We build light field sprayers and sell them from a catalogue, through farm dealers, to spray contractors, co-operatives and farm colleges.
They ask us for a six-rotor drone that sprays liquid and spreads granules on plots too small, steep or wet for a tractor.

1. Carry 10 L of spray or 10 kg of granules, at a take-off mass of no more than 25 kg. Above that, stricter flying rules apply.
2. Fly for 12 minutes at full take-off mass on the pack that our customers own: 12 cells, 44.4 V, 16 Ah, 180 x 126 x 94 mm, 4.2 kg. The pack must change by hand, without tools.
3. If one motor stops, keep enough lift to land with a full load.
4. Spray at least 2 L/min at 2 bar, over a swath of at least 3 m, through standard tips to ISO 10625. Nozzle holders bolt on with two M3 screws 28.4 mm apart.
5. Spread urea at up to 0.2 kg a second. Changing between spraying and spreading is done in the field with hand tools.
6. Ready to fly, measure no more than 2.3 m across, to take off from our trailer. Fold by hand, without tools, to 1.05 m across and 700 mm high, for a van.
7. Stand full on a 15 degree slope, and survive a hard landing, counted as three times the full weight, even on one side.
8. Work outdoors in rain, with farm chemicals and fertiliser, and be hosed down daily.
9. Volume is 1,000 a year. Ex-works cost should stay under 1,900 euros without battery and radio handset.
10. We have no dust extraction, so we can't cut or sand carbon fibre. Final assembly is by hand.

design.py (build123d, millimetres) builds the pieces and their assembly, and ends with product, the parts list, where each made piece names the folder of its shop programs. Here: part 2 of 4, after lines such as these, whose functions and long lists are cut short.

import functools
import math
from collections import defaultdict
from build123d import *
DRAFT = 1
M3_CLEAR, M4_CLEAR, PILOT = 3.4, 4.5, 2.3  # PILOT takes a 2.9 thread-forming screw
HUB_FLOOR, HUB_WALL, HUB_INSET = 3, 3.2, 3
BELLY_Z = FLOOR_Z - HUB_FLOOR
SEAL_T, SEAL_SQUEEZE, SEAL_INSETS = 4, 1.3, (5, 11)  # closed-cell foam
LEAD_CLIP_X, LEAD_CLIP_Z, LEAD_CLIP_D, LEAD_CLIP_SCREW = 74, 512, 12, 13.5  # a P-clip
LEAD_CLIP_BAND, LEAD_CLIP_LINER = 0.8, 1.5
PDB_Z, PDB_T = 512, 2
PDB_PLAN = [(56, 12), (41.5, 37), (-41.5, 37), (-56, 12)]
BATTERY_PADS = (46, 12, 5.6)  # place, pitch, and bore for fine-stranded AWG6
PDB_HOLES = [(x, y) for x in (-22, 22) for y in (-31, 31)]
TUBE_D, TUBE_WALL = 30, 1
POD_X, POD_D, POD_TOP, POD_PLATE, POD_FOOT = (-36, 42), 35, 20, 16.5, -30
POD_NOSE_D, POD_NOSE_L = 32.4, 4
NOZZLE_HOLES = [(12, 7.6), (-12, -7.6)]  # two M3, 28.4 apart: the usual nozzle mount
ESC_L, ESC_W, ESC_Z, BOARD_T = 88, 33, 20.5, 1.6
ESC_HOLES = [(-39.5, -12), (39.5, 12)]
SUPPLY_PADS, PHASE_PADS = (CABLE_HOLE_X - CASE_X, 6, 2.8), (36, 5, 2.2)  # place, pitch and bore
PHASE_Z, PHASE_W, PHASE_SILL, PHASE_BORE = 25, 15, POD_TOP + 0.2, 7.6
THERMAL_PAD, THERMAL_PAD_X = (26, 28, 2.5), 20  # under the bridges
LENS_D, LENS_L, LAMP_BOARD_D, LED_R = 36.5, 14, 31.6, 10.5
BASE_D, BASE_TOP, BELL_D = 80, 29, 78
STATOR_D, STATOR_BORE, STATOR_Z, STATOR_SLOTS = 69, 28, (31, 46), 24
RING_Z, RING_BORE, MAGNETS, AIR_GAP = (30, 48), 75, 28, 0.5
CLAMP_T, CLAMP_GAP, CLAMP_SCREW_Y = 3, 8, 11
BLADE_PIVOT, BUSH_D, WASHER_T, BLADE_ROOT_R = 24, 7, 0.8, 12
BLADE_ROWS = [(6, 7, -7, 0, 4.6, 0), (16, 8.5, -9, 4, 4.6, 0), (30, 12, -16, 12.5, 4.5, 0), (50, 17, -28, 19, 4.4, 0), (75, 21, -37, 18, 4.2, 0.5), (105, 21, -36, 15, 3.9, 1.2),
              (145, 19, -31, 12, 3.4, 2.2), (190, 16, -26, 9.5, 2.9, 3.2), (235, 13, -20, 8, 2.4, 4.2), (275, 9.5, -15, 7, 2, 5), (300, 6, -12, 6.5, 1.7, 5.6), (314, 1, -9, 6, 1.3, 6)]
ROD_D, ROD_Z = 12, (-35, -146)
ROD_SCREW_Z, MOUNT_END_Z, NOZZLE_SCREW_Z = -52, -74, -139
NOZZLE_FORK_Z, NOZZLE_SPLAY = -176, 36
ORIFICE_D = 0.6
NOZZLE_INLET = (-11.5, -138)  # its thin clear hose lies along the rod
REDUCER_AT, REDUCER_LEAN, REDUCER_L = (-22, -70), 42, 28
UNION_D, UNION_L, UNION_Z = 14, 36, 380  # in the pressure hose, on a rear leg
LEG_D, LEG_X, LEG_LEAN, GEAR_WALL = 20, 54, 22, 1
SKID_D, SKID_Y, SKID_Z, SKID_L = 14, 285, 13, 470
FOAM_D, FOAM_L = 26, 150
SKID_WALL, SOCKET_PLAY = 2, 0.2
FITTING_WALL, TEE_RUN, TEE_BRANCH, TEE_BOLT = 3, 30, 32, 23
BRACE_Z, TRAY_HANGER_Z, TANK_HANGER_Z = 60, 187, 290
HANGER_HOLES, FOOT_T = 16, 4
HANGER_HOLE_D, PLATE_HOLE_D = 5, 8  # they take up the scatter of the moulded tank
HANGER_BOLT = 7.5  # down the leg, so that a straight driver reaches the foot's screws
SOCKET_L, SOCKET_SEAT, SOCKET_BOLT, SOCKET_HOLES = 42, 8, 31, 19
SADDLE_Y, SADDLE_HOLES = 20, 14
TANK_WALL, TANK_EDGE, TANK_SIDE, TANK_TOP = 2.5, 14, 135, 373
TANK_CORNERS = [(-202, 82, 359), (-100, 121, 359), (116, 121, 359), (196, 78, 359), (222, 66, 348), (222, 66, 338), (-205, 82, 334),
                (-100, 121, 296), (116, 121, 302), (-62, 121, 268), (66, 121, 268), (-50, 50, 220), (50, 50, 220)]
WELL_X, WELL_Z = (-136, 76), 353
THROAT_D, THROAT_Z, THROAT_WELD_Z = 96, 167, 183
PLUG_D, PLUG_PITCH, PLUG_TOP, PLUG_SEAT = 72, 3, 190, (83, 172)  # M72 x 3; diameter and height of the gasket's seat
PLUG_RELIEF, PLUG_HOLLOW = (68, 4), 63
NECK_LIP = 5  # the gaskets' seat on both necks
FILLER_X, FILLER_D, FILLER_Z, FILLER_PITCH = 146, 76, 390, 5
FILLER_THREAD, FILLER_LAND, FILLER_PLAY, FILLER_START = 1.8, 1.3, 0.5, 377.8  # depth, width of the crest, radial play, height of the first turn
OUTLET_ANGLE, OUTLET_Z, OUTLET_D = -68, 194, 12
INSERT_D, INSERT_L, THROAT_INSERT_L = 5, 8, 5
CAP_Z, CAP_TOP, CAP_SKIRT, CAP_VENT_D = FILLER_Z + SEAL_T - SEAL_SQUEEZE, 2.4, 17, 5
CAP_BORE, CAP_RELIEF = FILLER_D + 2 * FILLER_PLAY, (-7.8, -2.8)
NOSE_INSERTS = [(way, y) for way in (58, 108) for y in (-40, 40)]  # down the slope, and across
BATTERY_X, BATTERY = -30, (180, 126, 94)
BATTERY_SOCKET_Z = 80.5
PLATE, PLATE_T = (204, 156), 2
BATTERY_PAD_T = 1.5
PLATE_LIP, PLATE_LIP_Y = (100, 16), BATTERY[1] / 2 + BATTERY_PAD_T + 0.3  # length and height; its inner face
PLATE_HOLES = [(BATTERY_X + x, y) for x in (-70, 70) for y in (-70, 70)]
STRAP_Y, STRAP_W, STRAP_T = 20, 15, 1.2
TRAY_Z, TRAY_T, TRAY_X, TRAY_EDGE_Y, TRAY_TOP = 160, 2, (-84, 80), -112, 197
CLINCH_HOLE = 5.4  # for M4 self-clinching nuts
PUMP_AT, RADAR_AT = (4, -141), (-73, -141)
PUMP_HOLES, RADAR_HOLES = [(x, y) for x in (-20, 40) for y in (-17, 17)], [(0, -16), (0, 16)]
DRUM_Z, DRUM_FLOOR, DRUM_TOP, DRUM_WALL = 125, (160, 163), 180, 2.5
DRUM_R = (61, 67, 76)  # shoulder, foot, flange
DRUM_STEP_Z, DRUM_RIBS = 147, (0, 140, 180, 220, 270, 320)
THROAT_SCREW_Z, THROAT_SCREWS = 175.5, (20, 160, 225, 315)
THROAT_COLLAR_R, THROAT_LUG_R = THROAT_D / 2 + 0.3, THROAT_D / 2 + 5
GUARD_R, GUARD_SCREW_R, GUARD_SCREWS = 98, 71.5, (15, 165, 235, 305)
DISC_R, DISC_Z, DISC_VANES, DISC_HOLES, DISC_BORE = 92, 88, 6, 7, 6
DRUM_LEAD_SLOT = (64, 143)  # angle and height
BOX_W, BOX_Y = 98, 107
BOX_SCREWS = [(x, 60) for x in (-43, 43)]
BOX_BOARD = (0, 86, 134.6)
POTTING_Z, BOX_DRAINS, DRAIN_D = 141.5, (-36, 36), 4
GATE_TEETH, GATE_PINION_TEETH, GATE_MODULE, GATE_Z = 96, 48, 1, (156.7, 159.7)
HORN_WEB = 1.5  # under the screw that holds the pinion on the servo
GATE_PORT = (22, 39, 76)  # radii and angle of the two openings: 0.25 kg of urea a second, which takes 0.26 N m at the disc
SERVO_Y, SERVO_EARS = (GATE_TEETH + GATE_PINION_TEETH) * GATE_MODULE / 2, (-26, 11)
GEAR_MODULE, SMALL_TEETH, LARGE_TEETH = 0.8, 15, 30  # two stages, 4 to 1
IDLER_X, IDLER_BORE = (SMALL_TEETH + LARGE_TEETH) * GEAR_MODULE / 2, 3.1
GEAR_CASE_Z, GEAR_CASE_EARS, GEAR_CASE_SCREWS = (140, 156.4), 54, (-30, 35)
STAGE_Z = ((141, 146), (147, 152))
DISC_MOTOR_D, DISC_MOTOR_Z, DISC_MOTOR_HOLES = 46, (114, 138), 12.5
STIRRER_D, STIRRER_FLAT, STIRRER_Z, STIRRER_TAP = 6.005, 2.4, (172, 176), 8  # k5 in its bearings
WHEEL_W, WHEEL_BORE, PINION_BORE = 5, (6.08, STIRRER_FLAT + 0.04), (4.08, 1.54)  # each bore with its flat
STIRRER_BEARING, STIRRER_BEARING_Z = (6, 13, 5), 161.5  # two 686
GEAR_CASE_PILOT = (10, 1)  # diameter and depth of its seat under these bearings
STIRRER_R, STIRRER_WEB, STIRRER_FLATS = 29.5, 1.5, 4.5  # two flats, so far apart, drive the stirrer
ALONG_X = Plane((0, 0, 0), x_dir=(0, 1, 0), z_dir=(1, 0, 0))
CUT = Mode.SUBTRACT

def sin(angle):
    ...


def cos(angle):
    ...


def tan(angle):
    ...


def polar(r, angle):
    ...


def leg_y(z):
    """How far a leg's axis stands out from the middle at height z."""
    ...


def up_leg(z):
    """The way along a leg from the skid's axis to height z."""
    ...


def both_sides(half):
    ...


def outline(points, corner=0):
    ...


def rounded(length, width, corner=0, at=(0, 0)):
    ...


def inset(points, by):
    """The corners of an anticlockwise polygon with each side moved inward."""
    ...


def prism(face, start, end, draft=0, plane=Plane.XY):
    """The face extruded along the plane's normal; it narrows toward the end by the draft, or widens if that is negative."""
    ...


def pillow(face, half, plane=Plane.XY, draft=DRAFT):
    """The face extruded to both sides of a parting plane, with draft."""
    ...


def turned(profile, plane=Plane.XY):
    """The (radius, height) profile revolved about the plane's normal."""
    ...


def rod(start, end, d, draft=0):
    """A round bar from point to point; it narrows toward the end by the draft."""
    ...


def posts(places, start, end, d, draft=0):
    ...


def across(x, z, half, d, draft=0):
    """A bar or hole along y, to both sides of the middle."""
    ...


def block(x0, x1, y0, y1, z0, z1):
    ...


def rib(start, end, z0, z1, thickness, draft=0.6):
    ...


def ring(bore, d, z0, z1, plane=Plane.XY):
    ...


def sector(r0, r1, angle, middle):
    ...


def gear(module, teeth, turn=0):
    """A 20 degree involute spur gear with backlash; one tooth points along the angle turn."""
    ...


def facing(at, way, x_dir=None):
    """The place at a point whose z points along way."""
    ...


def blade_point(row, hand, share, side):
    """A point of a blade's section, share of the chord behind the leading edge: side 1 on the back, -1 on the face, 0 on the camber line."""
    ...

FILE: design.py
def blade(hand):
    """Along x from its pivot; hand 1 turns anticlockwise seen from above."""
    shares = (1, 0.8, 0.6, 0.4, 0.22, 0.1, 0.03)
    half = CLAMP_GAP / 2 - WASHER_T
    sections = []
    for row in BLADE_ROWS:
        points = [*(blade_point(row, hand, s, 1) for s in shares), blade_point(row, hand, 0, 0), *(blade_point(row, hand, s, -1) for s in reversed(shares))]
        sections.append(Wire([Edge.make_spline(points, parameters=list(range(len(points)))), Edge.make_line(points[-1], points[0])]))
    with BuildPart() as part:
        add(Solid.make_loft(sections))
        add(Rot(0, 0, 180) * turned([(0, -half), (BLADE_ROOT_R - 0.06, -half), (BLADE_ROOT_R, 0), (BLADE_ROOT_R - 0.06, half), (0, half)]))
        add(posts([(0, 0)], -half, half, BUSH_D + 0.2), mode=CUT)
    return part.part


def make_propeller_blade_ccw():
    return blade(1)


def make_propeller_blade_cw():
    return blade(-1)


def make_lamp_lens():
    """A fluted cup over the pod's nose; its ledge holds the lamp board."""
    r, bore, ledge = LENS_D / 2, POD_NOSE_D / 2 + 0.05, POD_NOSE_L + BOARD_T
    with BuildPart() as lens:
        add(turned([(bore + 0.1, 0), (r, 0), (r - 0.4, LENS_L - 4), (r - 3, LENS_L - 1), (7, LENS_L), (0, LENS_L),
                    (0, LENS_L - 2), (7, LENS_L - 2), (r - 4.2, LENS_L - 3), (bore - 1.2, ledge), (bore, ledge)]))
        with PolarLocations(r - 0.9, 12):
            add(rod((0, 0, 0), (0, 0, LENS_L - 4.5), 3.4, 2) & block(0, 3, -3, 3, 0, LENS_L))
        with PolarLocations(LED_R, 6):
            add(rod((0, 0, LENS_L - 1.2), (0, 0, LENS_L + 0.4), 6.5, 35))  # a boss over each LED
    return lens.part


def make_lamp_board():
    with BuildPart() as board:
        with BuildSketch():
            Circle(LAMP_BOARD_D / 2)
        extrude(amount=BOARD_T)
    return board.part


def controller_plan():
    x, y = ESC_L / 2, ESC_W / 2
    return [(-x, -y), (x - 6, -y), (x - 6, 6.5 - y), (x, 6.5 - y), (x, y), (6 - x, y), (6 - x, y - 6.5), (-x, y - 6.5)]


def make_speed_controller_board():
    with BuildPart() as board:
        extrude(outline(controller_plan(), 1), BOARD_T)
        with Locations(*ESC_HOLES):
            Hole(1.6)
        for (x, pitch, bore), count in ((SUPPLY_PADS, 2), (PHASE_PADS, 3)):
            with Locations((x, 0)), GridLocations(0, pitch, 1, count):
                Hole(bore / 2)
    return board.part


def make_distribution_board():
    with BuildPart() as board:
        extrude(outline(both_sides(PDB_PLAN), 3), PDB_T)
        with Locations(*PDB_HOLES):
            Hole(1.6)
        with Locations((BATTERY_PADS[0], 0)), GridLocations(0, BATTERY_PADS[1], 1, 2):
            Hole(BATTERY_PADS[2] / 2)
    return board.part


def make_nozzle_mount(drilled=True):
    with BuildPart() as mount:
        add(prism(rounded(50, 26, 5), POD_FOOT, POD_FOOT - 3.5, 1.5))
        add(rod((0, 0, POD_FOOT - 3), (0, 0, MOUNT_END_Z), ROD_D + 6.4, DRAFT))
        add([prism(rounded(length, width, 1), POD_FOOT - 3, POD_FOOT - drop, DRAFT) for length, width, drop in ((42, 3.6, 8), (30, 4.4, 17))])
        add(rod((0, 0, ROD_Z[0]), (0, 0, MOUNT_END_Z), ROD_D + 0.05, -0.5), mode=CUT)
        add(rod((0, 0, ROD_Z[0]), (0, 0, POD_FOOT), ROD_D - 3, DRAFT), mode=CUT)
        add(posts(NOZZLE_HOLES, POD_FOOT, POD_FOOT - 4, M3_CLEAR), mode=CUT)
        if drilled:
            add(rod((0, 0, ROD_SCREW_Z), (0, -ROD_D, ROD_SCREW_Z), M3_CLEAR), mode=CUT)
    return mount.part


def make_nozzle_rod():
    with BuildPart() as tube:
        add(ring(ROD_D - 2 * TUBE_WALL, ROD_D, ROD_Z[1], ROD_Z[0]))
        add([rod((0, 0, z), (0, -ROD_D, z), PILOT) for z in (ROD_SCREW_Z, NOZZLE_SCREW_Z)], mode=CUT)
    return tube.part


# ---- Landing gear ----

TEE_SEAT = {d: d / 2 + 2 for d in (SKID_D, LEG_D)}  # from the axis of a tee's run to the floor of its branch
LEG_TOP = up_leg(BELLY_Z)
HANGER_REACH = leg_y(TANK_HANGER_Z) - TANK_SIDE
# each tube along z: its diameter, its ends, and the place and angle of each cross hole
GEAR_TUBES = {
    "Leg": (LEG_D, TEE_SEAT[SKID_D], round(LEG_TOP - SOCKET_SEAT, 1),
            [(TEE_BOLT, 90), (up_leg(BRACE_Z), 90), (up_leg(TRAY_HANGER_Z) - HANGER_BOLT, 0), (up_leg(TANK_HANGER_Z) - HANGER_BOLT, 0), (LEG_TOP - SOCKET_BOLT, 0)]),
    "Skid": (SKID_D, -SKID_L / 2, SKID_L / 2, [(-LEG_X, 90), (LEG_X, 90)]),
    "Side brace": (SKID_D, TEE_SEAT[LEG_D] - LEG_X, LEG_X - TEE_SEAT[LEG_D], [(TEE_BOLT - LEG_X, 90), (0, LEG_LEAN), (LEG_X - TEE_BOLT, 90)]),
    "Cross brace": (SKID_D, *(side * round(leg_y(BRACE_Z) - TEE_SEAT[SKID_D] - 0.3, 1) for side in (-1, 1)), [(side * (leg_y(BRACE_Z) - TEE_BOLT), 90) for side in (-1, 1)]),
}


def gear_wall(name):
    return SKID_WALL if name == "Skid" else GEAR_WALL


def gear_tube(name):
    d, start, end, holes = GEAR_TUBES[name]
    with BuildPart() as tube:
        add(ring(d - 2 * gear_wall(name), d, start, end))
        for z, angle in holes:
            add(Rot(0, 0, angle) * rod((-d, 0, z), (d, 0, z), M3_CLEAR), mode=CUT)
    return tube.part


def make_leg():
    return gear_tube("Leg")


def make_skid():
    return gear_tube("Skid")


def make_side_brace():
    return gear_tube("Side brace")


def make_cross_brace():
    return gear_tube("Cross brace")


def bolt_seat(d):
    """From a tube's axis to the flat under its cross bolt's head or nut."""
    return d / 2 + FITTING_WALL - 0.5


def cross_hole(at, way, d):
    """A cross bolt's hole through a fitting on a tube of diameter d, with a flat seat at each end."""
    out = lambda reach: Vector(at) + Vector(way) * reach
    return [rod(out(-d), out(d), M3_CLEAR), *(rod(out(side * bolt_seat(d)), out(side * (bolt_seat(d) + 1)), 7.6, -10) for side in (-1, 1))]


def tee(run, branch):
    """One tube runs through along z, the other ends in the branch along x; the cross bolts lie along y."""
    with BuildPart() as part:
        add(rod((0, 0, -TEE_RUN / 2), (0, 0, TEE_RUN / 2), run + 2 * FITTING_WALL))
        r, root = branch / 2 + FITTING_WALL, min(run, branch) / 2 + FITTING_WALL - 1
        add(turned([(0, 0), (root, 0), (root, 4), (r, TEE_SEAT[run] + 1.5), (r, TEE_BRANCH - 1), (r - 1, TEE_BRANCH), (0, TEE_BRANCH)], ALONG_X))
        add([rod((0, 0, 0), (0, 0, side * TEE_RUN / 2), run + SOCKET_PLAY, -0.55) for side in (-1, 1)], mode=CUT)
        add(rod((TEE_SEAT[run], 0, 0), (TEE_BRANCH, 0, 0), branch + SOCKET_PLAY, -0.55), mode=CUT)
        add([*cross_hole((0, 0, 0), (0, 1, 0), run), *cross_hole((TEE_BOLT, 0, 0), (0, 1, 0), branch)], mode=CUT)
    return part.part


def make_skid_tee():
    return tee(SKID_D, LEG_D)


def make_brace_tee():
    return tee(LEG_D, SKID_D)


def make_cross_tee():
    return tee(SKID_D, SKID_D)


def make_skid_sleeve():
    """Built along z from its closed end."""
    r = FOAM_D / 2
    with BuildPart() as sleeve:
        add(turned([(0, 0), (r, 0), (r, FOAM_L - 38), (SKID_D / 2 + 3, FOAM_L), (SKID_D / 2 - 0.3, FOAM_L), (SKID_D / 2 - 0.3, 5), (0, 5)]))
        fillet(sleeve.edges().filter_by(GeomType.CIRCLE).sort_by(Axis.Z)[0], 4)
    return sleeve.part


def leg_way():
    """Up a leg of the near side."""
    return Vector(0, sin(LEG_LEAN), cos(LEG_LEAN))


def foot_ridge(holes):
    """The section of a foot along x: it thins toward both ends by the draft, and has its full thickness at the bolts."""
    rise = lambda x: FOOT_T + (holes - abs(x)) * tan(0.55) - 0.03
    return outline([(-40, -1), (40, -1), *((x, rise(x)) for x in (40, 0, -40))])


def make_leg_socket(drilled=True):
    """Its origin lies where the leg's axis meets the hub's belly."""
    down = -leg_way()
    with BuildPart() as socket:
        add(rod(down * -8, down * SOCKET_L, LEG_D + 2 * FITTING_WALL))
        split(bisect_by=Plane.XY.offset(-1), keep=Keep.BOTTOM)
        add(prism(outline([(SOCKET_HOLES + 6, -6), (SOCKET_HOLES + 6, 6), (7, 15), (0, 15.4), (-7, 15), (-SOCKET_HOLES - 6, 6), (-SOCKET_HOLES - 6, -6), (-7, -17), (0, -17.4), (7, -17)], 4), -FOOT_T - 1, 0)
            & prism(foot_ridge(SOCKET_HOLES), -20, 20, plane=Plane((0, 0, 0), x_dir=(1, 0, 0), z_dir=(0, 1, 0))))
        add(rod(down * SOCKET_SEAT, down * SOCKET_L, LEG_D + SOCKET_PLAY, -0.55), mode=CUT)
        add(rod(down * SOCKET_SEAT, down * -8, LEG_D - 2.4, -0.55), mode=CUT)
        add(cross_hole(down * SOCKET_BOLT, (1, 0, 0), LEG_D), mode=CUT)
        if drilled:
            add(posts([(-SOCKET_HOLES, 0), (SOCKET_HOLES, 0)], -FOOT_T, 0, M4_CLEAR), mode=CUT)
    return socket.part


def make_leg_hanger(drilled=True):
    """A ring on a leg with an upright foot for the tank or the pump tray; y points inward."""
    way, back = leg_way(), HANGER_REACH - FOOT_T
    with BuildPart() as hanger:
        add(rod(way * -13, way * 13, LEG_D + 2 * FITTING_WALL))
        add(pillow(outline([(7, -13), (back + 1, -10), (back + 1, 10), (12, 6)]), 2, ALONG_X, 2))
        add(prism(outline(both_sides([(HANGER_HOLES + 5.5, 8), (0, 13), (-HANGER_HOLES - 5.5, 8)]), 4), 1 - back, -HANGER_REACH, plane=Plane.XZ)
            & prism(foot_ridge(HANGER_HOLES), -20, 20, plane=Plane((0, HANGER_REACH, 0), x_dir=(-1, 0, 0))))
        add([rod((0, 0, 0), way * side * 13, LEG_D + SOCKET_PLAY, -0.55) for side in (-1, 1)], mode=CUT)
        add(cross_hole(way * -HANGER_BOLT, (1, 0, 0), LEG_D), mode=CUT)
        if drilled:
            add([rod((x, back - 1, 0), (x, HANGER_REACH, 0), HANGER_HOLE_D) for x in (-HANGER_HOLES, HANGER_HOLES)], mode=CUT)
    return hanger.part


def make_radar_saddle():
    """Draws the terrain radar up against the cross brace, whose axis is y."""
    r = SKID_D / 2
    with BuildPart() as saddle:
        add(across(0, 0, 5, SKID_D + 6))
        split(bisect_by=Plane.XY)
        add(prism(outline([(-r - 3.4, 1 - r), (r + 3.4, 1 - r), (r + 3, 0), (-r - 3, 0)]), -5, 5, plane=Plane.XZ))
        add(block(-20, 20, -5, 5, 0.3 - r, 3.3 - r))
        add(prism(rounded(2 * SADDLE_HOLES + 9, 9.8, 2), 0.3 - r, r + 4, 1.5), mode=Mode.INTERSECT)
        add([*across(0, 0, 6, SKID_D), prism(outline([(-r - 0.3, -r), (r + 0.3, -r), (r, 0), (-r, 0)]), -6, 6, plane=Plane.XZ)], mode=CUT)
        add(posts([(-SADDLE_HOLES, 0), (SADDLE_HOLES, 0)], -r, 0, M3_CLEAR), mode=CUT)
    return saddle.part


# ---- Tank ----


def filler_thread(start, turns, play=0.0):
    """The filler's 60 degree thread; with play, the groove for it in the cap"""
    root = FILLER_D / 2
    half = lambda r: FILLER_LAND / 2 + (root + FILLER_THREAD + 1.5 * play - r) * tan(30)
    crest = root + FILLER_THREAD + play
    section = Wire.make_polygon([(r, 0, start + side * half(r)) for r, side in ((root - 0.4 + play, -1), (crest, -1), (crest - 0.02, 1), (root - 0.4 + play, 1))])
    return Rot(0, 0, 90) * Solid.sweep(Face(section), Edge.make_helix(FILLER_PITCH, turns * FILLER_PITCH, root, (0, 0, start)), is_frenet=True)


@functools.cache
def tank_body(depth=0.0):
    """The tank's outer body, or the room so deep inside it."""
    x0, x1 = WELL_X
    well = outline(inset([(x0, WELL_Z), (x1, WELL_Z), (x1 + 40, WELL_Z + 60), (x0 - 40, WELL_Z + 60)], -depth), 6 + depth)
    with BuildPart() as body:
        ConvexPolyhedron([(x, side * y, z) for x, y, z in TANK_CORNERS for side in (-1, 1)])
        offset(amount=TANK_EDGE - depth, kind=Kind.ARC)
        add(prism(well, -2 * TANK_SIDE, 2 * TANK_SIDE, plane=Plane.XZ), mode=CUT)
        fillet([edge for edge in body.edges(Select.LAST) if edge.length < TANK_SIDE or edge.center().Z > TANK_TOP - 1 or abs(edge.center().Y) > 1], 6 - depth)
        add(posts([(0, 0)], THROAT_WELD_Z + depth, 215, THROAT_D - 2 * depth))
        add(posts([(FILLER_X, 0)], TANK_TOP - 8, FILLER_Z - depth, FILLER_D - 2 * depth))
        if depth:
            fillet([edge for edge in body.edges().filter_by(GeomType.CIRCLE) if edge.arc_center.Z > FILLER_Z - 3 or edge.arc_center.Z < THROAT_WELD_Z + 3], 2)
        for d, z, blend in ((FILLER_D, TANK_TOP - depth, 3), (THROAT_D, TANK_CORNERS[-1][2] - TANK_EDGE + depth, 1.5)):
            fillet([edge for edge in body.edges().filter_by(GeomType.CIRCLE) if abs(edge.radius + depth - d / 2) + abs(edge.arc_center.Z - z) < 0.01], blend + depth)
        r, floor = INSERT_D / 2 + depth, -INSERT_L - depth
        pocket = turned([(0, floor), (r - 0.6 * depth, floor), *([(r, floor + 0.6 * depth)] if depth else []), (r, 1), (0, 1)])
        add([place * pocket for place in tank_inserts()], mode=CUT)
        if not depth:
            add(Pos(FILLER_X, 0) * filler_thread(FILLER_START, 2))
    return body.part


def tank_inserts():
    """Places on the tank's skin, with z pointing out: eight for the hangers, four for the battery plate, four for accessories under the nose."""
    sides = [facing((i * LEG_X + k * HANGER_HOLES, j * TANK_SIDE, TANK_HANGER_Z), (0, j, 0)) for j in (-1, 1) for i in (-1, 1) for k in (-1, 1)]
    chin, keel = (Vector(x, 0, z) for x, _, z in (TANK_CORNERS[6], TANK_CORNERS[-2]))
    down = (keel - chin).normalized()
    out = Vector(0, 1, 0).cross(down)
    nose = [facing(chin + down * way + out * TANK_EDGE + Vector(0, y, 0), out) for way, y in NOSE_INSERTS]
    return sides + [Pos(x, y, WELL_Z) for x, y in PLATE_HOLES] + nose


def radial(r, angle, z):
    return facing((*polar(r, angle), z), (*polar(1, angle), 0))


def make_tank():
    with BuildPart() as tank:
        add(tank_body())
        add(tank_body(TANK_WALL), mode=CUT)
        add([*posts([(0, 0)], THROAT_WELD_Z, THROAT_WELD_Z + 5, THROAT_D - 2 * NECK_LIP), *posts([(FILLER_X, 0)], FILLER_Z, FILLER_Z - 5, FILLER_D - 2 * NECK_LIP)], mode=CUT)
        add(radial(THROAT_D / 2, OUTLET_ANGLE, OUTLET_Z) * rod((0, 0, 1), (0, 0, -6), OUTLET_D), mode=CUT)
    return tank.part


def make_tank_cap(threaded=True):
    """z from the underside of its top; the gasket draws its thread up against the neck's"""
    bore, root = CAP_BORE / 2, CAP_BORE / 2 + FILLER_THREAD
    inside = [(bore - 0.2, CAP_RELIEF[1]), (root + 0.1, CAP_RELIEF[1]), (root + 0.1, CAP_RELIEF[0]), (bore, CAP_RELIEF[0]), (bore, 1 - CAP_SKIRT), (bore + 1, -CAP_SKIRT)] if threaded else [(bore - 0.05, -CAP_SKIRT)]
    with BuildPart() as cap:
        add(turned([(root + 2.6, -CAP_SKIRT), (root + 2.2, CAP_TOP - 1), (root + 1.2, CAP_TOP), (0, CAP_TOP), (0, 0), (bore - 0.23, 0), *inside]))
        add(ring(FILLER_D - 14.4, FILLER_D - 11, -2.4, 0))  # the gasket is stretched over this rim
        with PolarLocations(root + 2.3, 12, 15):
            add(prism(rounded(3, 7, 1.2), -CAP_SKIRT, 0, 2))
        Hole(CAP_VENT_D / 2)
        for k, turns in ((-1, 1), (0, 1), (1, 0.8)) if threaded else ():
            add(filler_thread(FILLER_START + 0.35 + k * FILLER_PITCH - CAP_Z, turns, FILLER_PLAY), mode=CUT)
    return cap.part


def make_cap_gasket():
    with BuildPart() as gasket:
        add(ring(FILLER_D - 12.4, FILLER_D + 0.4, 0, SEAL_T))
    return gasket.part


def throat_ring_profile():
    """Outside from the lower face up, then inside from the top down: a funnel, the thread and the gasket's seat."""
    r, spigot, top, (seat_d, seat) = THROAT_D / 2, THROAT_D / 2 - NECK_LIP, THROAT_WELD_Z + TANK_WALL, PLUG_SEAT
    return ([(r - 0.8, THROAT_Z), (r, THROAT_Z + 0.8), (r, THROAT_WELD_Z), (spigot, THROAT_WELD_Z), (spigot, top)],
            [(spigot - 2, top), (PLUG_D / 2, THROAT_WELD_Z), (PLUG_D / 2, seat), (seat_d / 2, seat), (seat_d / 2, THROAT_Z)])


def throat_inserts():
    return [radial(THROAT_D / 2 - 0.1, a, THROAT_SCREW_Z) for a in THROAT_SCREWS]


def make_throat_ring():
    """Spin-welded under the tank's neck. Being turned, it fits the spreader's collar and takes the plug's thread"""
    outside, inside = throat_ring_profile()
    with BuildPart() as throat:
        add(turned(outside + inside))
        add([place * rod((0, 0, 1), (0, 0, -THROAT_INSERT_L - 1), INSERT_D) for place in throat_inserts()], mode=CUT)
    return throat.part


def make_throat_gasket():
    with BuildPart() as gasket:
        add(ring(PLUG_D - 1.5, PLUG_SEAT[0] - 1.4, 0, SEAL_T))
    return gasket.part


PLUG_BRIM_Z = PLUG_SEAT[1] - SEAL_T + SEAL_SQUEEZE


def make_throat_plug(threaded=True):
    """Shuts the tank for spraying, with or without the spreader. It is hollow over the stirrer, and is turned by the rib inside"""
    r, brim, hollow, seat, (relief_d, relief_l) = PLUG_D / 2, PLUG_SEAT[0] / 2 - 0.5, PLUG_HOLLOW / 2, PLUG_SEAT[1] - 1.5, PLUG_RELIEF
    crown, roof = relief_d / 2, PLUG_TOP - TANK_WALL
    flank = [(r, PLUG_BRIM_Z), (r, seat), (crown, seat), (crown, seat + relief_l), (r, seat + relief_l), (r, THROAT_WELD_Z + 1)] if threaded else [(r + 0.5, PLUG_BRIM_Z), (r + 0.2, THROAT_WELD_Z + 0.8)]
    with BuildPart() as plug:
        add(turned([(hollow, THROAT_Z), (brim, THROAT_Z), (brim - 0.1, PLUG_BRIM_Z), *flank, (crown, THROAT_WELD_Z + 3), (crown - 2, PLUG_TOP), (0, PLUG_TOP),
                    (0, roof), (hollow - 1.4, roof), (hollow - 0.4, roof - 2)]))
        add(rib((-hollow, 0), (hollow, 0), roof, STIRRER_Z[1] + 5, TANK_WALL, DRAFT))
    return plug.part


def make_battery_pad():
    """Cushions the battery and keeps it from sliding out of its straps"""
    with BuildPart() as pad:
        extrude(rounded(BATTERY[0] - 10, BATTERY[1] - 10, 6), BATTERY_PAD_T)
    return pad.part


def make_lip_pad():
    """Keeps the lip's metal off the battery"""
    with BuildPart() as pad:
        extrude(rounded(PLATE_LIP[0], PLATE_LIP[1] - 2 * PLATE_T, 1), BATTERY_PAD_T)
    return pad.part


def battery_plate_outline(reach):
    """The flat plate, with the tongues for its lips reaching so far out."""
    with BuildSketch() as plate:
        with Locations((BATTERY_X, 0)):
            RectangleRounded(*PLATE, 10)
            with GridLocations(BATTERY[0] + STRAP_T, 2 * STRAP_Y, 2, 2):
                RectangleRounded(4, STRAP_W + 3, 1.5, mode=CUT)
        for side in (-1, 1):
            with Locations(*[(BATTERY_X + 20 * k, side * 31) for k in range(-3, 4)]):
                SlotOverall(52, 9, rotation=side * 60, mode=CUT)
            add(rounded(PLATE_LIP[0] + 6, 30, 1, (BATTERY_X, side * (PLATE_LIP_Y + 10))), mode=CUT)
            add(rounded(PLATE_LIP[0], reach - PLATE_LIP_Y + 6, 0, (BATTERY_X, side * (reach + PLATE_LIP_Y - 6) / 2)))
        with Locations(*PLATE_HOLES):
            Circle(PLATE_HOLE_D / 2, mode=CUT)
    return plate.sketch


def make_battery_plate():
    """The straps hold the battery lengthwise, and two bent-up lips hold it sideways."""
    (length, height), t = PLATE_LIP, PLATE_T
    root = PLATE_LIP_Y - t
    with BuildPart() as plate:
        extrude(battery_plate_outline(root), t)
        with BuildSketch(ALONG_X.offset(BATTERY_X)):
            add([Pos(root, 2 * t) * sector(t, 2 * t, 90, -45), rounded(t, height - 2 * t, 0, (PLATE_LIP_Y + t / 2, height / 2 + t))])
            mirror(about=Plane.YZ)
        extrude(amount=length / 2, both=True)
    return plate.part


TRAY_Y = HANGER_REACH - leg_y(TRAY_HANGER_Z)
TRAY_BOLTS = [i * LEG_X + k * HANGER_HOLES for i in (-1, 1) for k in (-1, 1)]
TRAY_HOLES = [(at[0] + x, at[1] + y) for at, holes in ((PUMP_AT, PUMP_HOLES), (RADAR_AT, RADAR_HOLES)) for x, y in holes]


def make_pump_tray():
    with BuildPart() as tray:
        with BuildSketch(ALONG_X.offset(TRAY_X[0])) as section:
            add(outline([(TRAY_Y, TRAY_Z), (TRAY_EDGE_Y, TRAY_Z), (TRAY_EDGE_Y, TRAY_Z + TRAY_T), (TRAY_Y + TRAY_T, TRAY_Z + TRAY_T), (TRAY_Y + TRAY_T, TRAY_TOP), (TRAY_Y, TRAY_TOP)]))
            fillet(section.vertices().sort_by_distance((TRAY_Y + TRAY_T, TRAY_Z + TRAY_T))[0], TRAY_T)
            fillet(section.vertices().sort_by_distance((TRAY_Y, TRAY_Z))[0], 2 * TRAY_T)
        extrude(amount=TRAY_X[1] - TRAY_X[0])
        add(posts(TRAY_HOLES, TRAY_Z, TRAY_Z + TRAY_T, M3_CLEAR), mode=CUT)
        add([rod((x, TRAY_Y, TRAY_HANGER_Z), (x, TRAY_Y + TRAY_T, TRAY_HANGER_Z), CLINCH_HOLE) for x in TRAY_BOLTS], mode=CUT)
    return tray.part


# ---- Spreader ----


def gate_ports():
    return [sector(*GATE_PORT, middle) for middle in (90, 270)]


def drum_body(depth=0.0):
    """A cone with a step half way up."""
    (shoulder, foot, _), step, top = DRUM_R, DRUM_STEP_Z - depth, DRUM_FLOOR[1] - 1.2 * depth
    return turned([(0, DRUM_Z - depth), (foot + 0.4 - depth, DRUM_Z - depth), (foot - 1.5 - depth, step - 0.5), (shoulder + 2 - depth, step + 0.5), (shoulder - depth, top), (0, top)])


def box_outline(by=0.0):
    return rounded(BOX_W - 2 * by, BOX_Y - 20 - 2 * by, 7 - by, (0, BOX_Y / 2 + 10))


def box_posts():
    return [*posts(BOX_SCREWS, DRUM_Z + DRUM_WALL, DRUM_FLOOR[1], 8.4, 0.6), *posts(box_board_holes(), DRUM_Z + DRUM_WALL, BOX_BOARD[2], 6, DRAFT)]


def box_drains():
    return [facing((x, BOX_Y, POTTING_Z + DRAIN_D / 2), (0, 1, 0)) for x in BOX_DRAINS]


def box_board_holes():
    return [(BOX_BOARD[0] + x, BOX_BOARD[1] + y) for x, y in ESC_HOLES]


def make_spreader_drum(drilled=True):
    """The collar on the tank's throat, the metering floor, the cone round the drive, and the controller's box."""
    under, floor = DRUM_FLOOR
    collar, (_, bore, width) = THROAT_COLLAR_R, STIRRER_BEARING
    box_floor = DRUM_Z + DRUM_WALL
    with BuildPart() as drum:
        add(prism(box_outline(), DRUM_Z, floor, 0.6))
        add(prism(box_outline(3), box_floor, floor, -0.6), mode=CUT)
        add(box_posts())
        add(drum_body())
        add([Rot(0, 0, a) * rib((DRUM_R[0] - 4, 0), (DRUM_R[1] + 2, 0), DRUM_Z, floor, 2.2, 0.8) & Pos(*polar(1.5, a)) * drum_body() for a in DRUM_RIBS])
        add(rod((0, 0, DRUM_Z), (0, 0, box_floor), 2 * DRUM_R[2], DRAFT))
        add(drum_body(DRUM_WALL), mode=CUT)
        add(posts(BOX_SCREWS, DRUM_Z, floor - 11.5, 4.6, 0.6), mode=CUT)
        add(Rot(0, 0, DRUM_LEAD_SLOT[0]) * rib((56, 0), (DRUM_R[1] + 1, 0), DRUM_LEAD_SLOT[1], floor, 6, -3), mode=CUT)  # way for the motor's leads
        add(prism(sector(collar + 3.4, DRUM_R[1], 52, 90), GATE_Z[0] - 1.2, floor, -3), mode=CUT)  # the servo's pinion reaches the gate here
        add(turned([(collar, floor), (collar + 3, floor), (collar + 2.8, DRUM_TOP), (collar + 0.8, DRUM_TOP), (collar + 0.2, DRUM_TOP - 1)]))
        add([Rot(0, 0, a) * prism(rounded(4, 9, 1, (THROAT_LUG_R - 1.9, 0)), floor, DRUM_TOP, 0.55) for a in THROAT_SCREWS])
        add(turned([(collar - 6.2, floor), (collar - 4, floor), (collar - 4.2, THROAT_Z), (collar - 6, THROAT_Z)]))  # the throat ring's seat
        add(rod((0, 0, floor), (0, 0, STIRRER_BEARING_Z + 2 * width), bore + 6, DRAFT))
        add(posts([(-GEAR_CASE_EARS, 0), (GEAR_CASE_EARS, 0)], under, GEAR_CASE_Z[1] - 4, 7, DRAFT))
        add(posts([(-GEAR_CASE_EARS, 0), (GEAR_CASE_EARS, 0)], GEAR_CASE_Z[1] - 4, under + 1, PILOT), mode=CUT)
        add([rod((0, 0, STIRRER_BEARING_Z), (0, 0, STIRRER_BEARING_Z + 2 * width), bore - 0.09), rod((0, 0, under), (0, 0, floor), GEAR_CASE_PILOT[0])], mode=CUT)
        add([prism(port, under, floor) for port in gate_ports()], mode=CUT)
        add([*posts(BOX_SCREWS, floor, floor - 9, PILOT), *posts(box_board_holes(), BOX_BOARD[2], DRUM_Z + 1.2, PILOT)], mode=CUT)
        add(posts([polar(GUARD_SCREW_R, a) for a in GUARD_SCREWS], DRUM_Z, box_floor, M3_CLEAR), mode=CUT)
        if drilled:
            add([radial(collar, a, THROAT_SCREW_Z) * rod((0, 0, -1), (0, 0, 6), M4_CLEAR) for a in THROAT_SCREWS], mode=CUT)
            add([place * rod((0, 0, 1), (0, 0, -4), DRAIN_D) for place in box_drains()], mode=CUT)
    return drum.part


def make_spreader_guard():
    flange, screws = DRUM_R[2], [polar(GUARD_SCREW_R, a) for a in GUARD_SCREWS]
    with BuildPart() as guard:
        add(turned([(DRUM_R[1] - 2, DRUM_Z), (flange + 2, DRUM_Z), (flange + 4, 114), (GUARD_R - 0.15, 109), (GUARD_R, 103), (GUARD_R - 2, 103), (GUARD_R - 2.4, 107.4),
                    (flange + 2.2, 112.4), (flange + 0.4, DRUM_Z - 2), (DRUM_R[1] - 2.1, DRUM_Z - 2)]))
        add(posts(screws, DRUM_Z - 2, DRUM_Z - 8, 6.4, DRAFT))
        add(posts(screws, DRUM_Z, DRUM_Z - 8, PILOT), mode=CUT)
    return guard.part


BOX_LID_Z = DRUM_FLOOR[1] + DRUM_WALL
BOX_CABLE_AT = (-33, 88)


def make_spreader_lid():
    floor, ears = DRUM_FLOOR[1], [(x, SERVO_Y) for x in SERVO_EARS]
    with BuildPart() as lid:
        add(prism(rounded(BOX_W - 0.8, BOX_Y - 36.4, 6, (0, BOX_Y / 2 + 17.8)), floor, BOX_LID_Z, DRAFT))
        add(rod((0, 0, floor), (0, 0, BOX_LID_Z), 2 * THROAT_COLLAR_R + 6.8, -3), mode=CUT)
        add(posts(ears, BOX_LID_Z, BOX_LID_Z + 6, 6.2, DRAFT))
        add(posts(ears, floor, BOX_LID_Z + 6, PILOT), mode=CUT)
        add([*posts(BOX_SCREWS, floor, BOX_LID_Z, M3_CLEAR), *posts([(0, SERVO_Y), BOX_CABLE_AT], floor, BOX_LID_Z, 10)], mode=CUT)
    return lid.part


def make_spreader_gate():
    """A plate with two ports, toothed over the quarter that passes the pinion"""
    root = GATE_MODULE * (GATE_TEETH / 2 - 1.25)
    with BuildPart() as gate:
        with BuildSketch(Plane.XY.offset(GATE_Z[0])):
            add(gear(GATE_MODULE, GATE_TEETH))
            add(sector(root - 2, root + 5, 116.25, 45), mode=Mode.INTERSECT)
            Circle(root - 0.5)
            add([Rot(0, 0, 90) * port for port in gate_ports()], mode=CUT)
            Circle(6.15, mode=CUT)
        extrude(amount=GATE_Z[1] - GATE_Z[0])
    return gate.part


def make_gate_pinion():
    with BuildPart() as pinion:
        add(prism(gear(GATE_MODULE, GATE_PINION_TEETH, 180 / GATE_PINION_TEETH), *GATE_Z))
        add(posts([polar(13, 90 * k) for k in range(4)], *GATE_Z, 10), mode=CUT)
        add(posts([(0, 0)], GATE_Z[0], GATE_Z[0] - HORN_WEB, 10, DRAFT))
        add([*posts([(0, 0)], *GATE_Z, 5.84), *posts([(0, 0)], GATE_Z[0] - HORN_WEB, GATE_Z[0], M3_CLEAR)], mode=CUT)
    return pinion.part


def gear_case_outline(by=0.0):
    return rounded(75 - 2 * by, 36 - 2 * by, 12 - by, (sum(GEAR_CASE_SCREWS) / 2, 0))


def make_gear_case():
    """A bridge under the gate that covers the stirrer's gears and carries the gate on its spigot. Its pilot in the drum sets the gears' centre distance"""
    low, top = GEAR_CASE_Z
    pilot, tip = GEAR_CASE_PILOT[0] / 2 - 0.05, DRUM_FLOOR[0] + GEAR_CASE_PILOT[1]
    screws = [(x, 0) for x in GEAR_CASE_SCREWS]
    with BuildPart() as case:
        add(prism(gear_case_outline(), low, top, DRAFT))
        add(prism(rounded(2 * GEAR_CASE_EARS + 12, 16, 6), low, low + 3, DRAFT))
        add(posts([(-GEAR_CASE_EARS, 0), (GEAR_CASE_EARS, 0)], low + 3, top - 4, 10.6, DRAFT))
        add(rod((0, 0, top), (0, 0, GATE_Z[1]), 12))
        add(turned([(0, GATE_Z[1]), (pilot, GATE_Z[1]), (pilot, tip - 0.3), (pilot - 0.3, tip), (0, tip)]))
        add(prism(gear_case_outline(2), low, top - 2, DRAFT), mode=CUT)
        add(posts(screws, top - 2, low, 6.4, DRAFT))
        add(posts([(IDLER_X, 0)], top - 2, STAGE_Z[1][1] + 0.3, 7, DRAFT))
        add(posts([(-GEAR_CASE_EARS, 0), (GEAR_CASE_EARS, 0)], low, top - 6, 7, DRAFT), mode=CUT)
        add(posts([(-GEAR_CASE_EARS, 0), (GEAR_CASE_EARS, 0)], low, top, M3_CLEAR), mode=CUT)
        add([*posts(screws, low, top - 2, PILOT + 0.1, 0.55), *posts([(IDLER_X, 0)], low, top - 1.4, 2.97), *posts([(0, 0)], low, tip, STIRRER_BEARING[0] + 1.6)], mode=CUT)
    return case.part

def motor_plate_outline():
    with BuildSketch() as plate:
        add(gear_case_outline())
        Circle(3.5, mode=CUT)
        with Locations(*[(x, 0) for x in GEAR_CASE_SCREWS], (0, -DISC_MOTOR_HOLES), (0, DISC_MOTOR_HOLES)):
            Circle(M3_CLEAR / 2, mode=CUT)
        with Locations((IDLER_X, 0)):
            Circle(IDLER_BORE / 2, mode=CUT)
    return plate.sketch


def make_motor_plate():
    with BuildPart() as plate:
        extrude(motor_plate_outline(), GEAR_CASE_Z[0] - DISC_MOTOR_Z[1])
    return plate.part


def flatted(d, flat, z0, z1, draft=0):
    """A round bar with one flat, so far from its axis toward +x."""
    return rod((0, 0, z0), (0, 0, z1), d, draft).cut(prism(rounded(d, 2 * d, 0, (flat + d / 2, 0)), z0, z1, -draft))


def make_motor_pinion():
    with BuildPart() as pinion:
        add(prism(gear(GEAR_MODULE, SMALL_TEETH), *STAGE_Z[0]))
        add(flatted(*PINION_BORE, *STAGE_Z[0]), mode=CUT)  # on the motor's 4 mm D shaft
    return pinion.part


def make_idler_pinion():
    """Runs on its pin, and carries the first stage's wheel on a flatted spigot"""
    foot, (shoulder, top) = GEAR_CASE_Z[0] + 0.1, (STAGE_Z[0][1], STAGE_Z[1][1])
    with BuildPart() as idler:
        add(prism(gear(GEAR_MODULE, SMALL_TEETH), shoulder, top))
        add(flatted(STIRRER_D, STIRRER_FLAT, foot, shoulder))
        add(posts([(0, 0)], foot, top, IDLER_BORE), mode=CUT)
    return idler.part


def make_gear_wheel():
    """On the idler and on the stirrer's shaft. The flat carries the torque, and retaining compound keeps it on"""
    with BuildPart() as wheel:
        add(prism(gear(GEAR_MODULE, LARGE_TEETH), -WHEEL_W, 0))
        add(flatted(*WHEEL_BORE, -WHEEL_W, 0), mode=CUT)
    return wheel.part


def make_stirrer_shaft():
    with BuildPart() as shaft:
        add(posts([(0, 0)], STAGE_Z[1][0], STIRRER_Z[1], STIRRER_D))
        chamfer(shaft.edges().filter_by(GeomType.CIRCLE), 0.3)
        add(block(STIRRER_FLAT, STIRRER_D, -STIRRER_D, STIRRER_D, *STAGE_Z[1]), mode=CUT)
        add([block(side * STIRRER_FLATS / 2, side * STIRRER_D, -STIRRER_D, STIRRER_D, *STIRRER_Z) for side in (-1, 1)], mode=CUT)
        add([rod((0, 0, STIRRER_Z[1]), (0, 0, STIRRER_Z[1] - depth), d) for depth, d in ((STIRRER_TAP, 3), (STIRRER_TAP + 1.5, 2.5))], mode=CUT)
    return shaft.part


def make_stirrer():
    """Two paddles that sweep the throat above the ports. It stays under the collar's rim"""
    low, top = STIRRER_Z
    socket = rod((0, 0, low), (0, 0, top), STIRRER_D + 0.2, 0.55) & prism(rounded(STIRRER_FLATS + 0.2, 2 * STIRRER_D), low, top, 0.55)
    with BuildPart() as stirrer:
        add(rod((0, 0, top + STIRRER_WEB), (0, 0, low), 12, DRAFT))
        add(rib((-12, 0), (12, 0), top + STIRRER_WEB, low + 0.5, 3.2, DRAFT))
        add([rib((side * 11, 0), (side * STIRRER_R, 0), top + STIRRER_WEB, THROAT_Z, 3.2, DRAFT) for side in (-1, 1)])
        add([socket, rod((0, 0, top), (0, 0, top + STIRRER_WEB), M3_CLEAR)], mode=CUT)
    return stirrer.part


def make_spreader_disc(drilled=True):
    top = DISC_MOTOR_Z[0]
    with BuildPart() as disc:
        add(turned([(0, top), (14, top), (28, DISC_Z + 2.5), (DISC_R - 0.1, DISC_Z + 2.5), (DISC_R, DISC_Z), (26.5, DISC_Z), (12.5, top - 2.5), (0, top - 2.5)]))
        with PolarLocations(0, DISC_VANES):
            add(rib((30, 0), (DISC_R - 2, 8), DISC_Z + 2, DISC_Z + 13, 2, DRAFT))
        add(posts([(-DISC_HOLES, 0), (DISC_HOLES, 0)], top - 3, top, M3_CLEAR), mode=CUT)
        if drilled:
            add(posts([(0, 0)], top - 3, top, DISC_BORE), mode=CUT)
    return disc.part


# ---- Bought parts ----


def make_screw(standard, d, length):
    head, high, key = {("ISO7380", 3): (5.7, 1.65, 2), ("ISO7380", 4): (7.6, 2.2, 2.5), ("ISO7380", 5): (9.5, 2.75, 3), ("ISO4762", 4): (7, 4, 3), ("TAPPING", 2.9): (5.5, 2.4, 2)}[standard, d]
    crown = {"ISO7380": [(head / 2, 0.15 * high), (0.455 * head, 0.4 * high), (0.24 * head, high)], "ISO4762": [(head / 2, 0.9 * high), (0.45 * head, high)], "TAPPING": [(head / 2, 0.58 * high), (0.33 * head, high)]}[standard]
    tip = [(0.3, -length), (d / 2, 0.8 * d - length)] if standard == "TAPPING" else [(0.38 * d, -length), (d / 2, 0.12 * d - length)]
    with BuildPart() as screw:
        add(turned([(0, -length), *tip, (d / 2, 0), (head / 2, 0), *crown, (0, high)]))
        with BuildSketch(Plane.XY.offset(high)):
            if standard == "TAPPING":
                Rectangle(2.8, 0.7)
                Rectangle(0.7, 2.8)
            else:
                RegularPolygon(key / 2, 6, major_radius=False)
        extrude(amount=-0.55 * high, mode=CUT)
    return screw.part


def make_lock_nut(d):
    flats, high, whole = {3: (5.5, 2.4, 4), 4: (7, 3.2, 5)}[d]
    with BuildPart() as nut:
        with BuildSketch():
            RegularPolygon(flats / 2, 6, major_radius=False)
        extrude(amount=high)
        add(rod((0, 0, high), (0, 0, whole), 0.94 * flats, 14))
        Hole(d / 2)
    return nut.part


def make_ring(bore, d, length):
    """Washers, bushes and the rings of bearings."""
    with BuildPart() as part:
        add(ring(bore, d, 0, length))
    return part.part


def make_dowel(d, length):
    with BuildPart() as pin:
        add(rod((0, 0, 0), (0, 0, length), d))
        chamfer(pin.edges().filter_by(GeomType.CIRCLE), 0.3)
    return pin.part


def make_clinch_nut():
    with BuildPart() as nut:
        add([ring(4, 7.9, 0, 2), ring(4, CLINCH_HOLE, -0.9, 0)])
    return nut.part


def make_insert(d, length):
    with BuildPart() as insert:
        add(ring(d, d + 1, -length, 0))
    return insert.part


def make_grommet(hole, bore, flange):
    """z from the belly. Its cone is pushed through from outside."""
    with BuildPart() as grommet:
        add(ring(bore, flange, -2, 0))
        fillet(grommet.edges().filter_by(GeomType.CIRCLE).group_by(SortBy.RADIUS)[-1], 0.8)
        add(turned([(bore / 2, 0), (hole / 2, 0), (hole / 2, HUB_FLOOR), (hole / 2 + 0.8, HUB_FLOOR), (hole / 2 - 0.6, HUB_FLOOR + 2.5), (bore / 2, HUB_FLOOR + 2.5)]))
    return grommet.part


LEAD_CLIP_RISE = LEAD_CLIP_D / 2 + LEAD_CLIP_LINER + LEAD_CLIP_BAND


def make_lead_clip_band():
    """The lead runs along y, and the screw stands toward +x."""
    t = LEAD_CLIP_BAND
    loop, bend, upper, end = LEAD_CLIP_RISE - t / 2, 1.5 + t / 2, 1.5 * t + 0.2, LEAD_CLIP_SCREW + 6
    fall = math.degrees(math.asin((LEAD_CLIP_RISE - upper - bend) / (loop + bend)))
    with BuildPart() as band:
        with BuildLine(Plane.XZ):
            Line((end, t / 2), (0, t / 2))
            CenterArc((0, LEAD_CLIP_RISE), loop, -90, -270 - fall)
            knee = CenterArc(((loop + bend) * cos(fall), upper + bend), bend, 180 - fall, 90 + fall)
            Line(knee @ 1, (end, upper))
        with BuildSketch(Plane((end, 0, t / 2), x_dir=(0, 1, 0), z_dir=(-1, 0, 0))):
            Rectangle(12, t)
        sweep()
        add(posts([(LEAD_CLIP_SCREW, 0)], 0, 3, 5.3), mode=CUT)
    return band.part


def make_lead_clip_liner():
    with BuildPart() as liner:
        with BuildSketch(Plane.YZ), Locations((0, LEAD_CLIP_BAND + LEAD_CLIP_LINER / 2)):
            Rectangle(14.4, LEAD_CLIP_LINER)
        revolve(axis=Axis((0, 0, LEAD_CLIP_RISE), (0, 1, 0)), revolution_arc=290)
    return liner.part


def make_vent_valve():
    """A duckbill: it lets air into the tank and no liquid out; z from the underside of the cap's top"""
    r, top = CAP_VENT_D / 2 + 0.1, CAP_TOP
    with BuildPart() as valve:
        add(turned([(0, -9), (0.6, -9), (r, -3), (r + 0.6, -0.6), (r + 0.6, 0), (r, 0), (r, top), (r + 2, top), (r + 2, top + 1), (r - 1, top + 1), (r - 1, -3), (0, -8)]))
    return valve.part


def make_stator_core():
    r = STATOR_D / 2
    with BuildPart() as core:
        with BuildSketch(Plane.XY.offset(STATOR_Z[0])):
            Circle(24)
            add([sector(STATOR_BORE / 2 + 2, 21, 46, 60 * k) for k in range(6)], mode=CUT)
            Circle(STATOR_BORE / 2, mode=CUT)
            with PolarLocations(28.5, STATOR_SLOTS):
                Rectangle(10.5, 2.8)
            add([sector(r - 1.2, r, 12, 360 * k / STATOR_SLOTS) for k in range(STATOR_SLOTS)])
        extrude(amount=STATOR_Z[1] - STATOR_Z[0])
    return core.part


def make_stator_winding():
    low, top = STATOR_Z
    coil = prism(rounded(6, top - low + 4, 2, (0, (low + top) / 2)), 24.4, 33, plane=ALONG_X).cut(block(24, 34, -1.4, 1.4, low, top))
    with BuildPart() as winding:
        add([ring(47, 51, low - 2.6, low - 1), block(-26, -22, -6, 6, PHASE_Z - 2.5, low - 1.4), *(Rot(0, 0, 360 * k / STATOR_SLOTS) * coil for k in range(STATOR_SLOTS))])
    return winding.part


def make_magnet_ring():
    with BuildPart() as rotor:
        add([ring(RING_BORE, BELL_D, *RING_Z), *(prism(sector(STATOR_D / 2 + AIR_GAP, RING_BORE / 2 + 0.2, 10, 360 * (k + 0.5) / MAGNETS), *STATOR_Z) for k in range(MAGNETS))])
    return rotor.part


def nozzle_outlets():
    return [Pos(0, 0, NOZZLE_FORK_Z) * Rot(180 + side * NOZZLE_SPLAY, 0, 0) for side in (-1, 1)]


def make_nozzle_body():
    """A socket for the rod, the hose inlet, an anti-drip valve, a swivel and the fork to two tips."""
    end, (inlet_x, inlet_z) = ROD_Z[1], NOZZLE_INLET
    valve = end - 6
    with BuildPart() as body:
        add(turned([(0, end + 14), (8, end + 14), (8, end - 14), (11, end - 17), (11, end - 25), (8.4, end - 29), (8.4, NOZZLE_FORK_Z - 4), (0, NOZZLE_FORK_Z - 4)]))
        add([rod((0, 0, valve), (-22, 0, valve), 12), rod((-20, 0, valve), (-31, 0, valve), 16, 6), rod((inlet_x, 0, valve), (inlet_x, 0, inlet_z), 10)])
        add([place * rod((0, 0, 0), (0, 0, 30), 12) for place in nozzle_outlets()])
        add([rod((0, 0, end), (0, 0, end + 14), ROD_D - 0.1), rod((inlet_x, 0, inlet_z - 7), (inlet_x, 0, inlet_z), 6)], mode=CUT)
        add([rod((inlet_x, 0, valve - 2.6), (inlet_x, 0, inlet_z), 4.4), rod((inlet_x, 0, valve), (0, 0, valve), 4), rod((0, 0, valve + 3), (0, 0, NOZZLE_FORK_Z - 3), 6)], mode=CUT)
        add(rod((0, 0, NOZZLE_SCREW_Z), (0, -ROD_D, NOZZLE_SCREW_Z), M3_CLEAR), mode=CUT)
        add([place * rod((0, 0, 1), (0, 0, 30), 4) for place in nozzle_outlets()], mode=CUT)
    return body.part


def make_nozzle_cap():
    with BuildPart() as cap:
        add(turned([(6, 17), (10.5, 17), (11, 27), (9, 34), (5, 34), (5, 30), (6, 30)]))
        add([block(-1.5, 1.5, side * 9, side * 13, 19, 30) for side in (-1, 1)])
    return cap.part


def make_nozzle_tip():
    """Size 01 of ISO 10625, 0.4 L/min at 3 bar: the eight tips take 3.2 of the pump's 5 L/min."""
    r = ORIFICE_D / 2
    with BuildPart() as tip:
        add(turned([(2, 30), (5, 30), (5, 36), (4, 38), (r, 38), (r, 35), (2, 34)]))
        add(block(-6, 6, -0.5, 0.5, 36.5, 38), mode=CUT)
    return tip.part


def reducer_place():
    return Pos(REDUCER_AT[0], 0, REDUCER_AT[1]) * Rot(0, -REDUCER_LEAN, 0)


def make_hose_reducer():
    with BuildPart() as reducer:
        add(turned([(3, 0), (5.2, 0), (5.2, 10), (4.4, 13), (6, 16), (6, REDUCER_L), (2, REDUCER_L), (2, 7), (3, 7)]))
    return reducer.part


def make_hose_union():
    r, end = UNION_D / 2, UNION_L / 2
    with BuildPart() as union:
        add(turned([(2.5, 0), (r, 0), (r, end - 4), (r - 2, end - 4), (r - 2, end - 2), (r - 0.5, end - 2), (r - 0.5, end), (2.5, end)]))
        mirror(about=Plane.XY)
    return union.part


def make_union_strap():
    """Round the union and the leg, which lies toward -x."""
    apart = (UNION_D + LEG_D) / 2
    touch = math.degrees(math.acos((LEG_D - UNION_D) / 2 / apart))
    with BuildPart() as strap:
        with BuildSketch():
            with BuildLine():
                near = ThreePointArc(polar(UNION_D / 2, -touch), (UNION_D / 2, 0), polar(UNION_D / 2, touch))
                far = CenterArc((-apart, 0), LEG_D / 2, touch, 360 - 2 * touch)
                Line(near @ 1, far @ 0)
                Line(far @ 1, near @ 0)
            inside = make_face()
            offset(amount=STRAP_T)
            add(inside, mode=CUT)
        extrude(amount=2.4, both=True)
    return strap.part


def make_nozzle_hose():
    x, z = NOZZLE_INLET
    mouth, way = reducer_place().position, reducer_place().z_axis.direction
    radius = (x - mouth.X) / (1 - cos(REDUCER_LEAN))
    bend = Vector(x, 0, mouth.Z - radius * sin(REDUCER_LEAN))
    with BuildPart() as hose:
        with BuildLine():
            Line((x, 0, z - 7), bend)
            TangentArc(bend, mouth, tangent=(0, 0, 1))
            Line(mouth, mouth + way * 7)
        with BuildSketch(Plane((x, 0, z - 7))):
            Circle(3)
            Circle(2, mode=CUT)
        sweep()
    return hose.part


MANIFOLD_AT, MANIFOLD_REACH = (66, 0, BELLY_Z - 11), 24
MANIFOLD_PORTS = {30: 45, 90: 135, 270: 225, 330: 315, "in": 270}
MANIFOLD_SCREWS = [(MANIFOLD_AT[0], y) for y in (-8, 8)]


def make_hose_manifold():
    with BuildPart() as manifold:
        add(rod((0, 0, -7), (0, 0, 11), 24))
        add([rod((*polar(9, a), 0), (*polar(MANIFOLD_REACH, a), 0), 12) for a in MANIFOLD_PORTS.values()])
        add([rod((0, 0, -4), (0, 0, 3), 18), *(rod((*polar(7, a), 0), (*polar(MANIFOLD_REACH, a), 0), 5) for a in MANIFOLD_PORTS.values())], mode=CUT)
        add(posts([(0, y) for _, y in MANIFOLD_SCREWS], 11, 4.5, 3), mode=CUT)
    return manifold.part


def make_tank_outlet():
    with BuildPart() as outlet:
        add(turned([(3, -6), (OUTLET_D / 2 - 0.5, -6), (OUTLET_D / 2, -4), (OUTLET_D / 2, 0), (8, 0), (8, 5), (6.5, 5), (6.5, 15), (3, 15)]))
    return outlet.part


PUMP_AXIS_Z, PUMP_INLET, PUMP_OUTLET = 30, (38, 32, 32), (61, -6, 32)


def make_pump_body():
    """123 x 76 x 52, standing on its foot: the motor at -x, the diaphragm head at +x."""
    z = PUMP_AXIS_Z
    with BuildPart() as pump:
        add([block(-26, 46, -22, 22, 0, 7), rod((-54, 0, z), (0, 0, z), 40), rod((-30, 0, z), (0, 0, z), 48), prism(rounded(52, 52, 8, (0, z + 1)), 0, 55, plane=ALONG_X)])
        add([prism(rounded(36, 34, 4, (30, 0)), 56, 76, 3), rod((PUMP_INLET[0], 20, PUMP_INLET[2]), PUMP_INLET, 14), rod((50, *PUMP_OUTLET[1:]), PUMP_OUTLET, 14)])
        add(rod((-54, 0, z), (18, 0, z), 6.05), mode=CUT)
        add([rod((PUMP_INLET[0], -10, PUMP_INLET[2]), PUMP_INLET, 7), rod((PUMP_INLET[0], *PUMP_OUTLET[1:]), PUMP_OUTLET, 6.5)], mode=CUT)
        add(posts(PUMP_HOLES, 0, 7, 3), mode=CUT)
    return pump.part


def make_pump_rotor():
    with BuildPart() as rotor:
        add(Pos(0, 0, PUMP_AXIS_Z) * turned([(0, -62), (21, -62), (23.5, -59), (23.5, -30.6), (20.4, -30.6), (20.4, -54.1), (3, -54.1), (3, 17), (0, 17)], ALONG_X))
    return rotor.part


FLOW_OUT = (16, 0, 34)


def make_flow_sensor():
    with BuildPart() as sensor:
        add([rod((-6, 0, 0), (0, 0, 0), 6.58), prism(rounded(28, 22, 5, (14, 0)), -12, 18), rod((FLOW_OUT[0], 0, 18), FLOW_OUT, 13)])
        add([rod((-6, 0, 0), (FLOW_OUT[0], 0, 0), 5), rod((FLOW_OUT[0], 0, -4), FLOW_OUT, 5.6)], mode=CUT)
    return sensor.part


SMA_D, SMA_L = 6.3, 8  # the jack stands proud, so that nut and spanner have room
# the plug, the way that its side faces, and its place along that side
SOCKETS = {
    "Flight controller": {"control": ("JST GH 13", 0, 0), "power": ("Micro-Fit 2x2", 0, 18), "radio": ("JST GH 5", 0, -18), "lamp 1": ("JST GH 2", 180, 12), "lamp 2": ("JST GH 2", 180, -12),
                          "Heading aerial": ("SMA", 90, 0), "Position aerial": ("SMA", 270, 0), "Link aerial": ("SMA", 270, 12), "puck": ("JST GH 6", 270, -10.5)},
    "Receiver": {"control": ("JST GH 5", 180, -4), "video": ("JST GH 4", 180, 4.5), "aerial": ("U.FL", 0, 0)},
}


def socket_place(size, side, along):
    return Rot(0, 0, side) * Pos(size[side % 180 // 90] / 2, along, size[2] / 2) * ALONG_X.location


def socket_room(plug):
    if plug.startswith("JST GH"):
        return prism(rounded(1.25 * int(plug.split()[-1]) + 1.5, 4.4), -3.1, 0)
    return ring(2, 3.2, -0.9, 0) if plug == "U.FL" else prism(rounded(7.1, 7.1), -6.1, 0)


def make_module(length, width, height, holes=(), from_top=False, sockets=None):
    """A sealed electronic unit, with its tapped M3 holes and its sockets."""
    with BuildPart() as unit:
        extrude(rounded(length, width, min(4, length / 4)), height)
        chamfer(unit.edges().group_by(Axis.Z)[0 if from_top else -1], 1.2)
        if holes:
            add(posts(holes, *((height, height - 7) if from_top else (0, 7)), 3), mode=CUT)
        for plug, *where in (sockets or {}).values():
            place = socket_place((length, width, height), *where)
            if plug == "SMA":
                add(place * ring(4.6, SMA_D, -1, SMA_L))
            else:
                add(place * socket_room(plug), mode=CUT)
    return unit.part


def make_thermal_pad():
    """Leads the bridge's heat into the pod, which stands in the downwash"""
    with BuildPart() as pad:
        extrude(rounded(*THERMAL_PAD[:2]), THERMAL_PAD[2])
    return pad.part


def make_foam_pad():
    with BuildPart() as pad:
        extrude(rounded(30, 22, 2), PAD_T)
    return pad.part


def make_battery():
    with BuildPart() as battery:
        Box(*BATTERY, align=(Align.CENTER, Align.CENTER, Align.MIN))
        fillet(battery.edges(), 5)
        add([prism(rounded(11, 12.2, 4, (y, BATTERY_SOCKET_Z)), BATTERY[0] / 2 - 14.1, BATTERY[0] / 2, plane=ALONG_X) for y in (-7.1, 7.1)], mode=CUT)  # both poles of an AS150U socket
    return battery.part


def make_battery_strap():
    """Round the battery and through the slots of the plate."""
    (length, _, height), under = BATTERY, PLATE_T + BATTERY_PAD_T
    loop = lambda t: prism(rounded(length + 2 * t, height + under + 2 * t, 0.6 + t, (0, (height - under) / 2)), -STRAP_W / 2, STRAP_W / 2, plane=Plane.XZ)
    with BuildPart() as strap:
        add(loop(STRAP_T))
        add(loop(0), mode=CUT)
    return strap.part
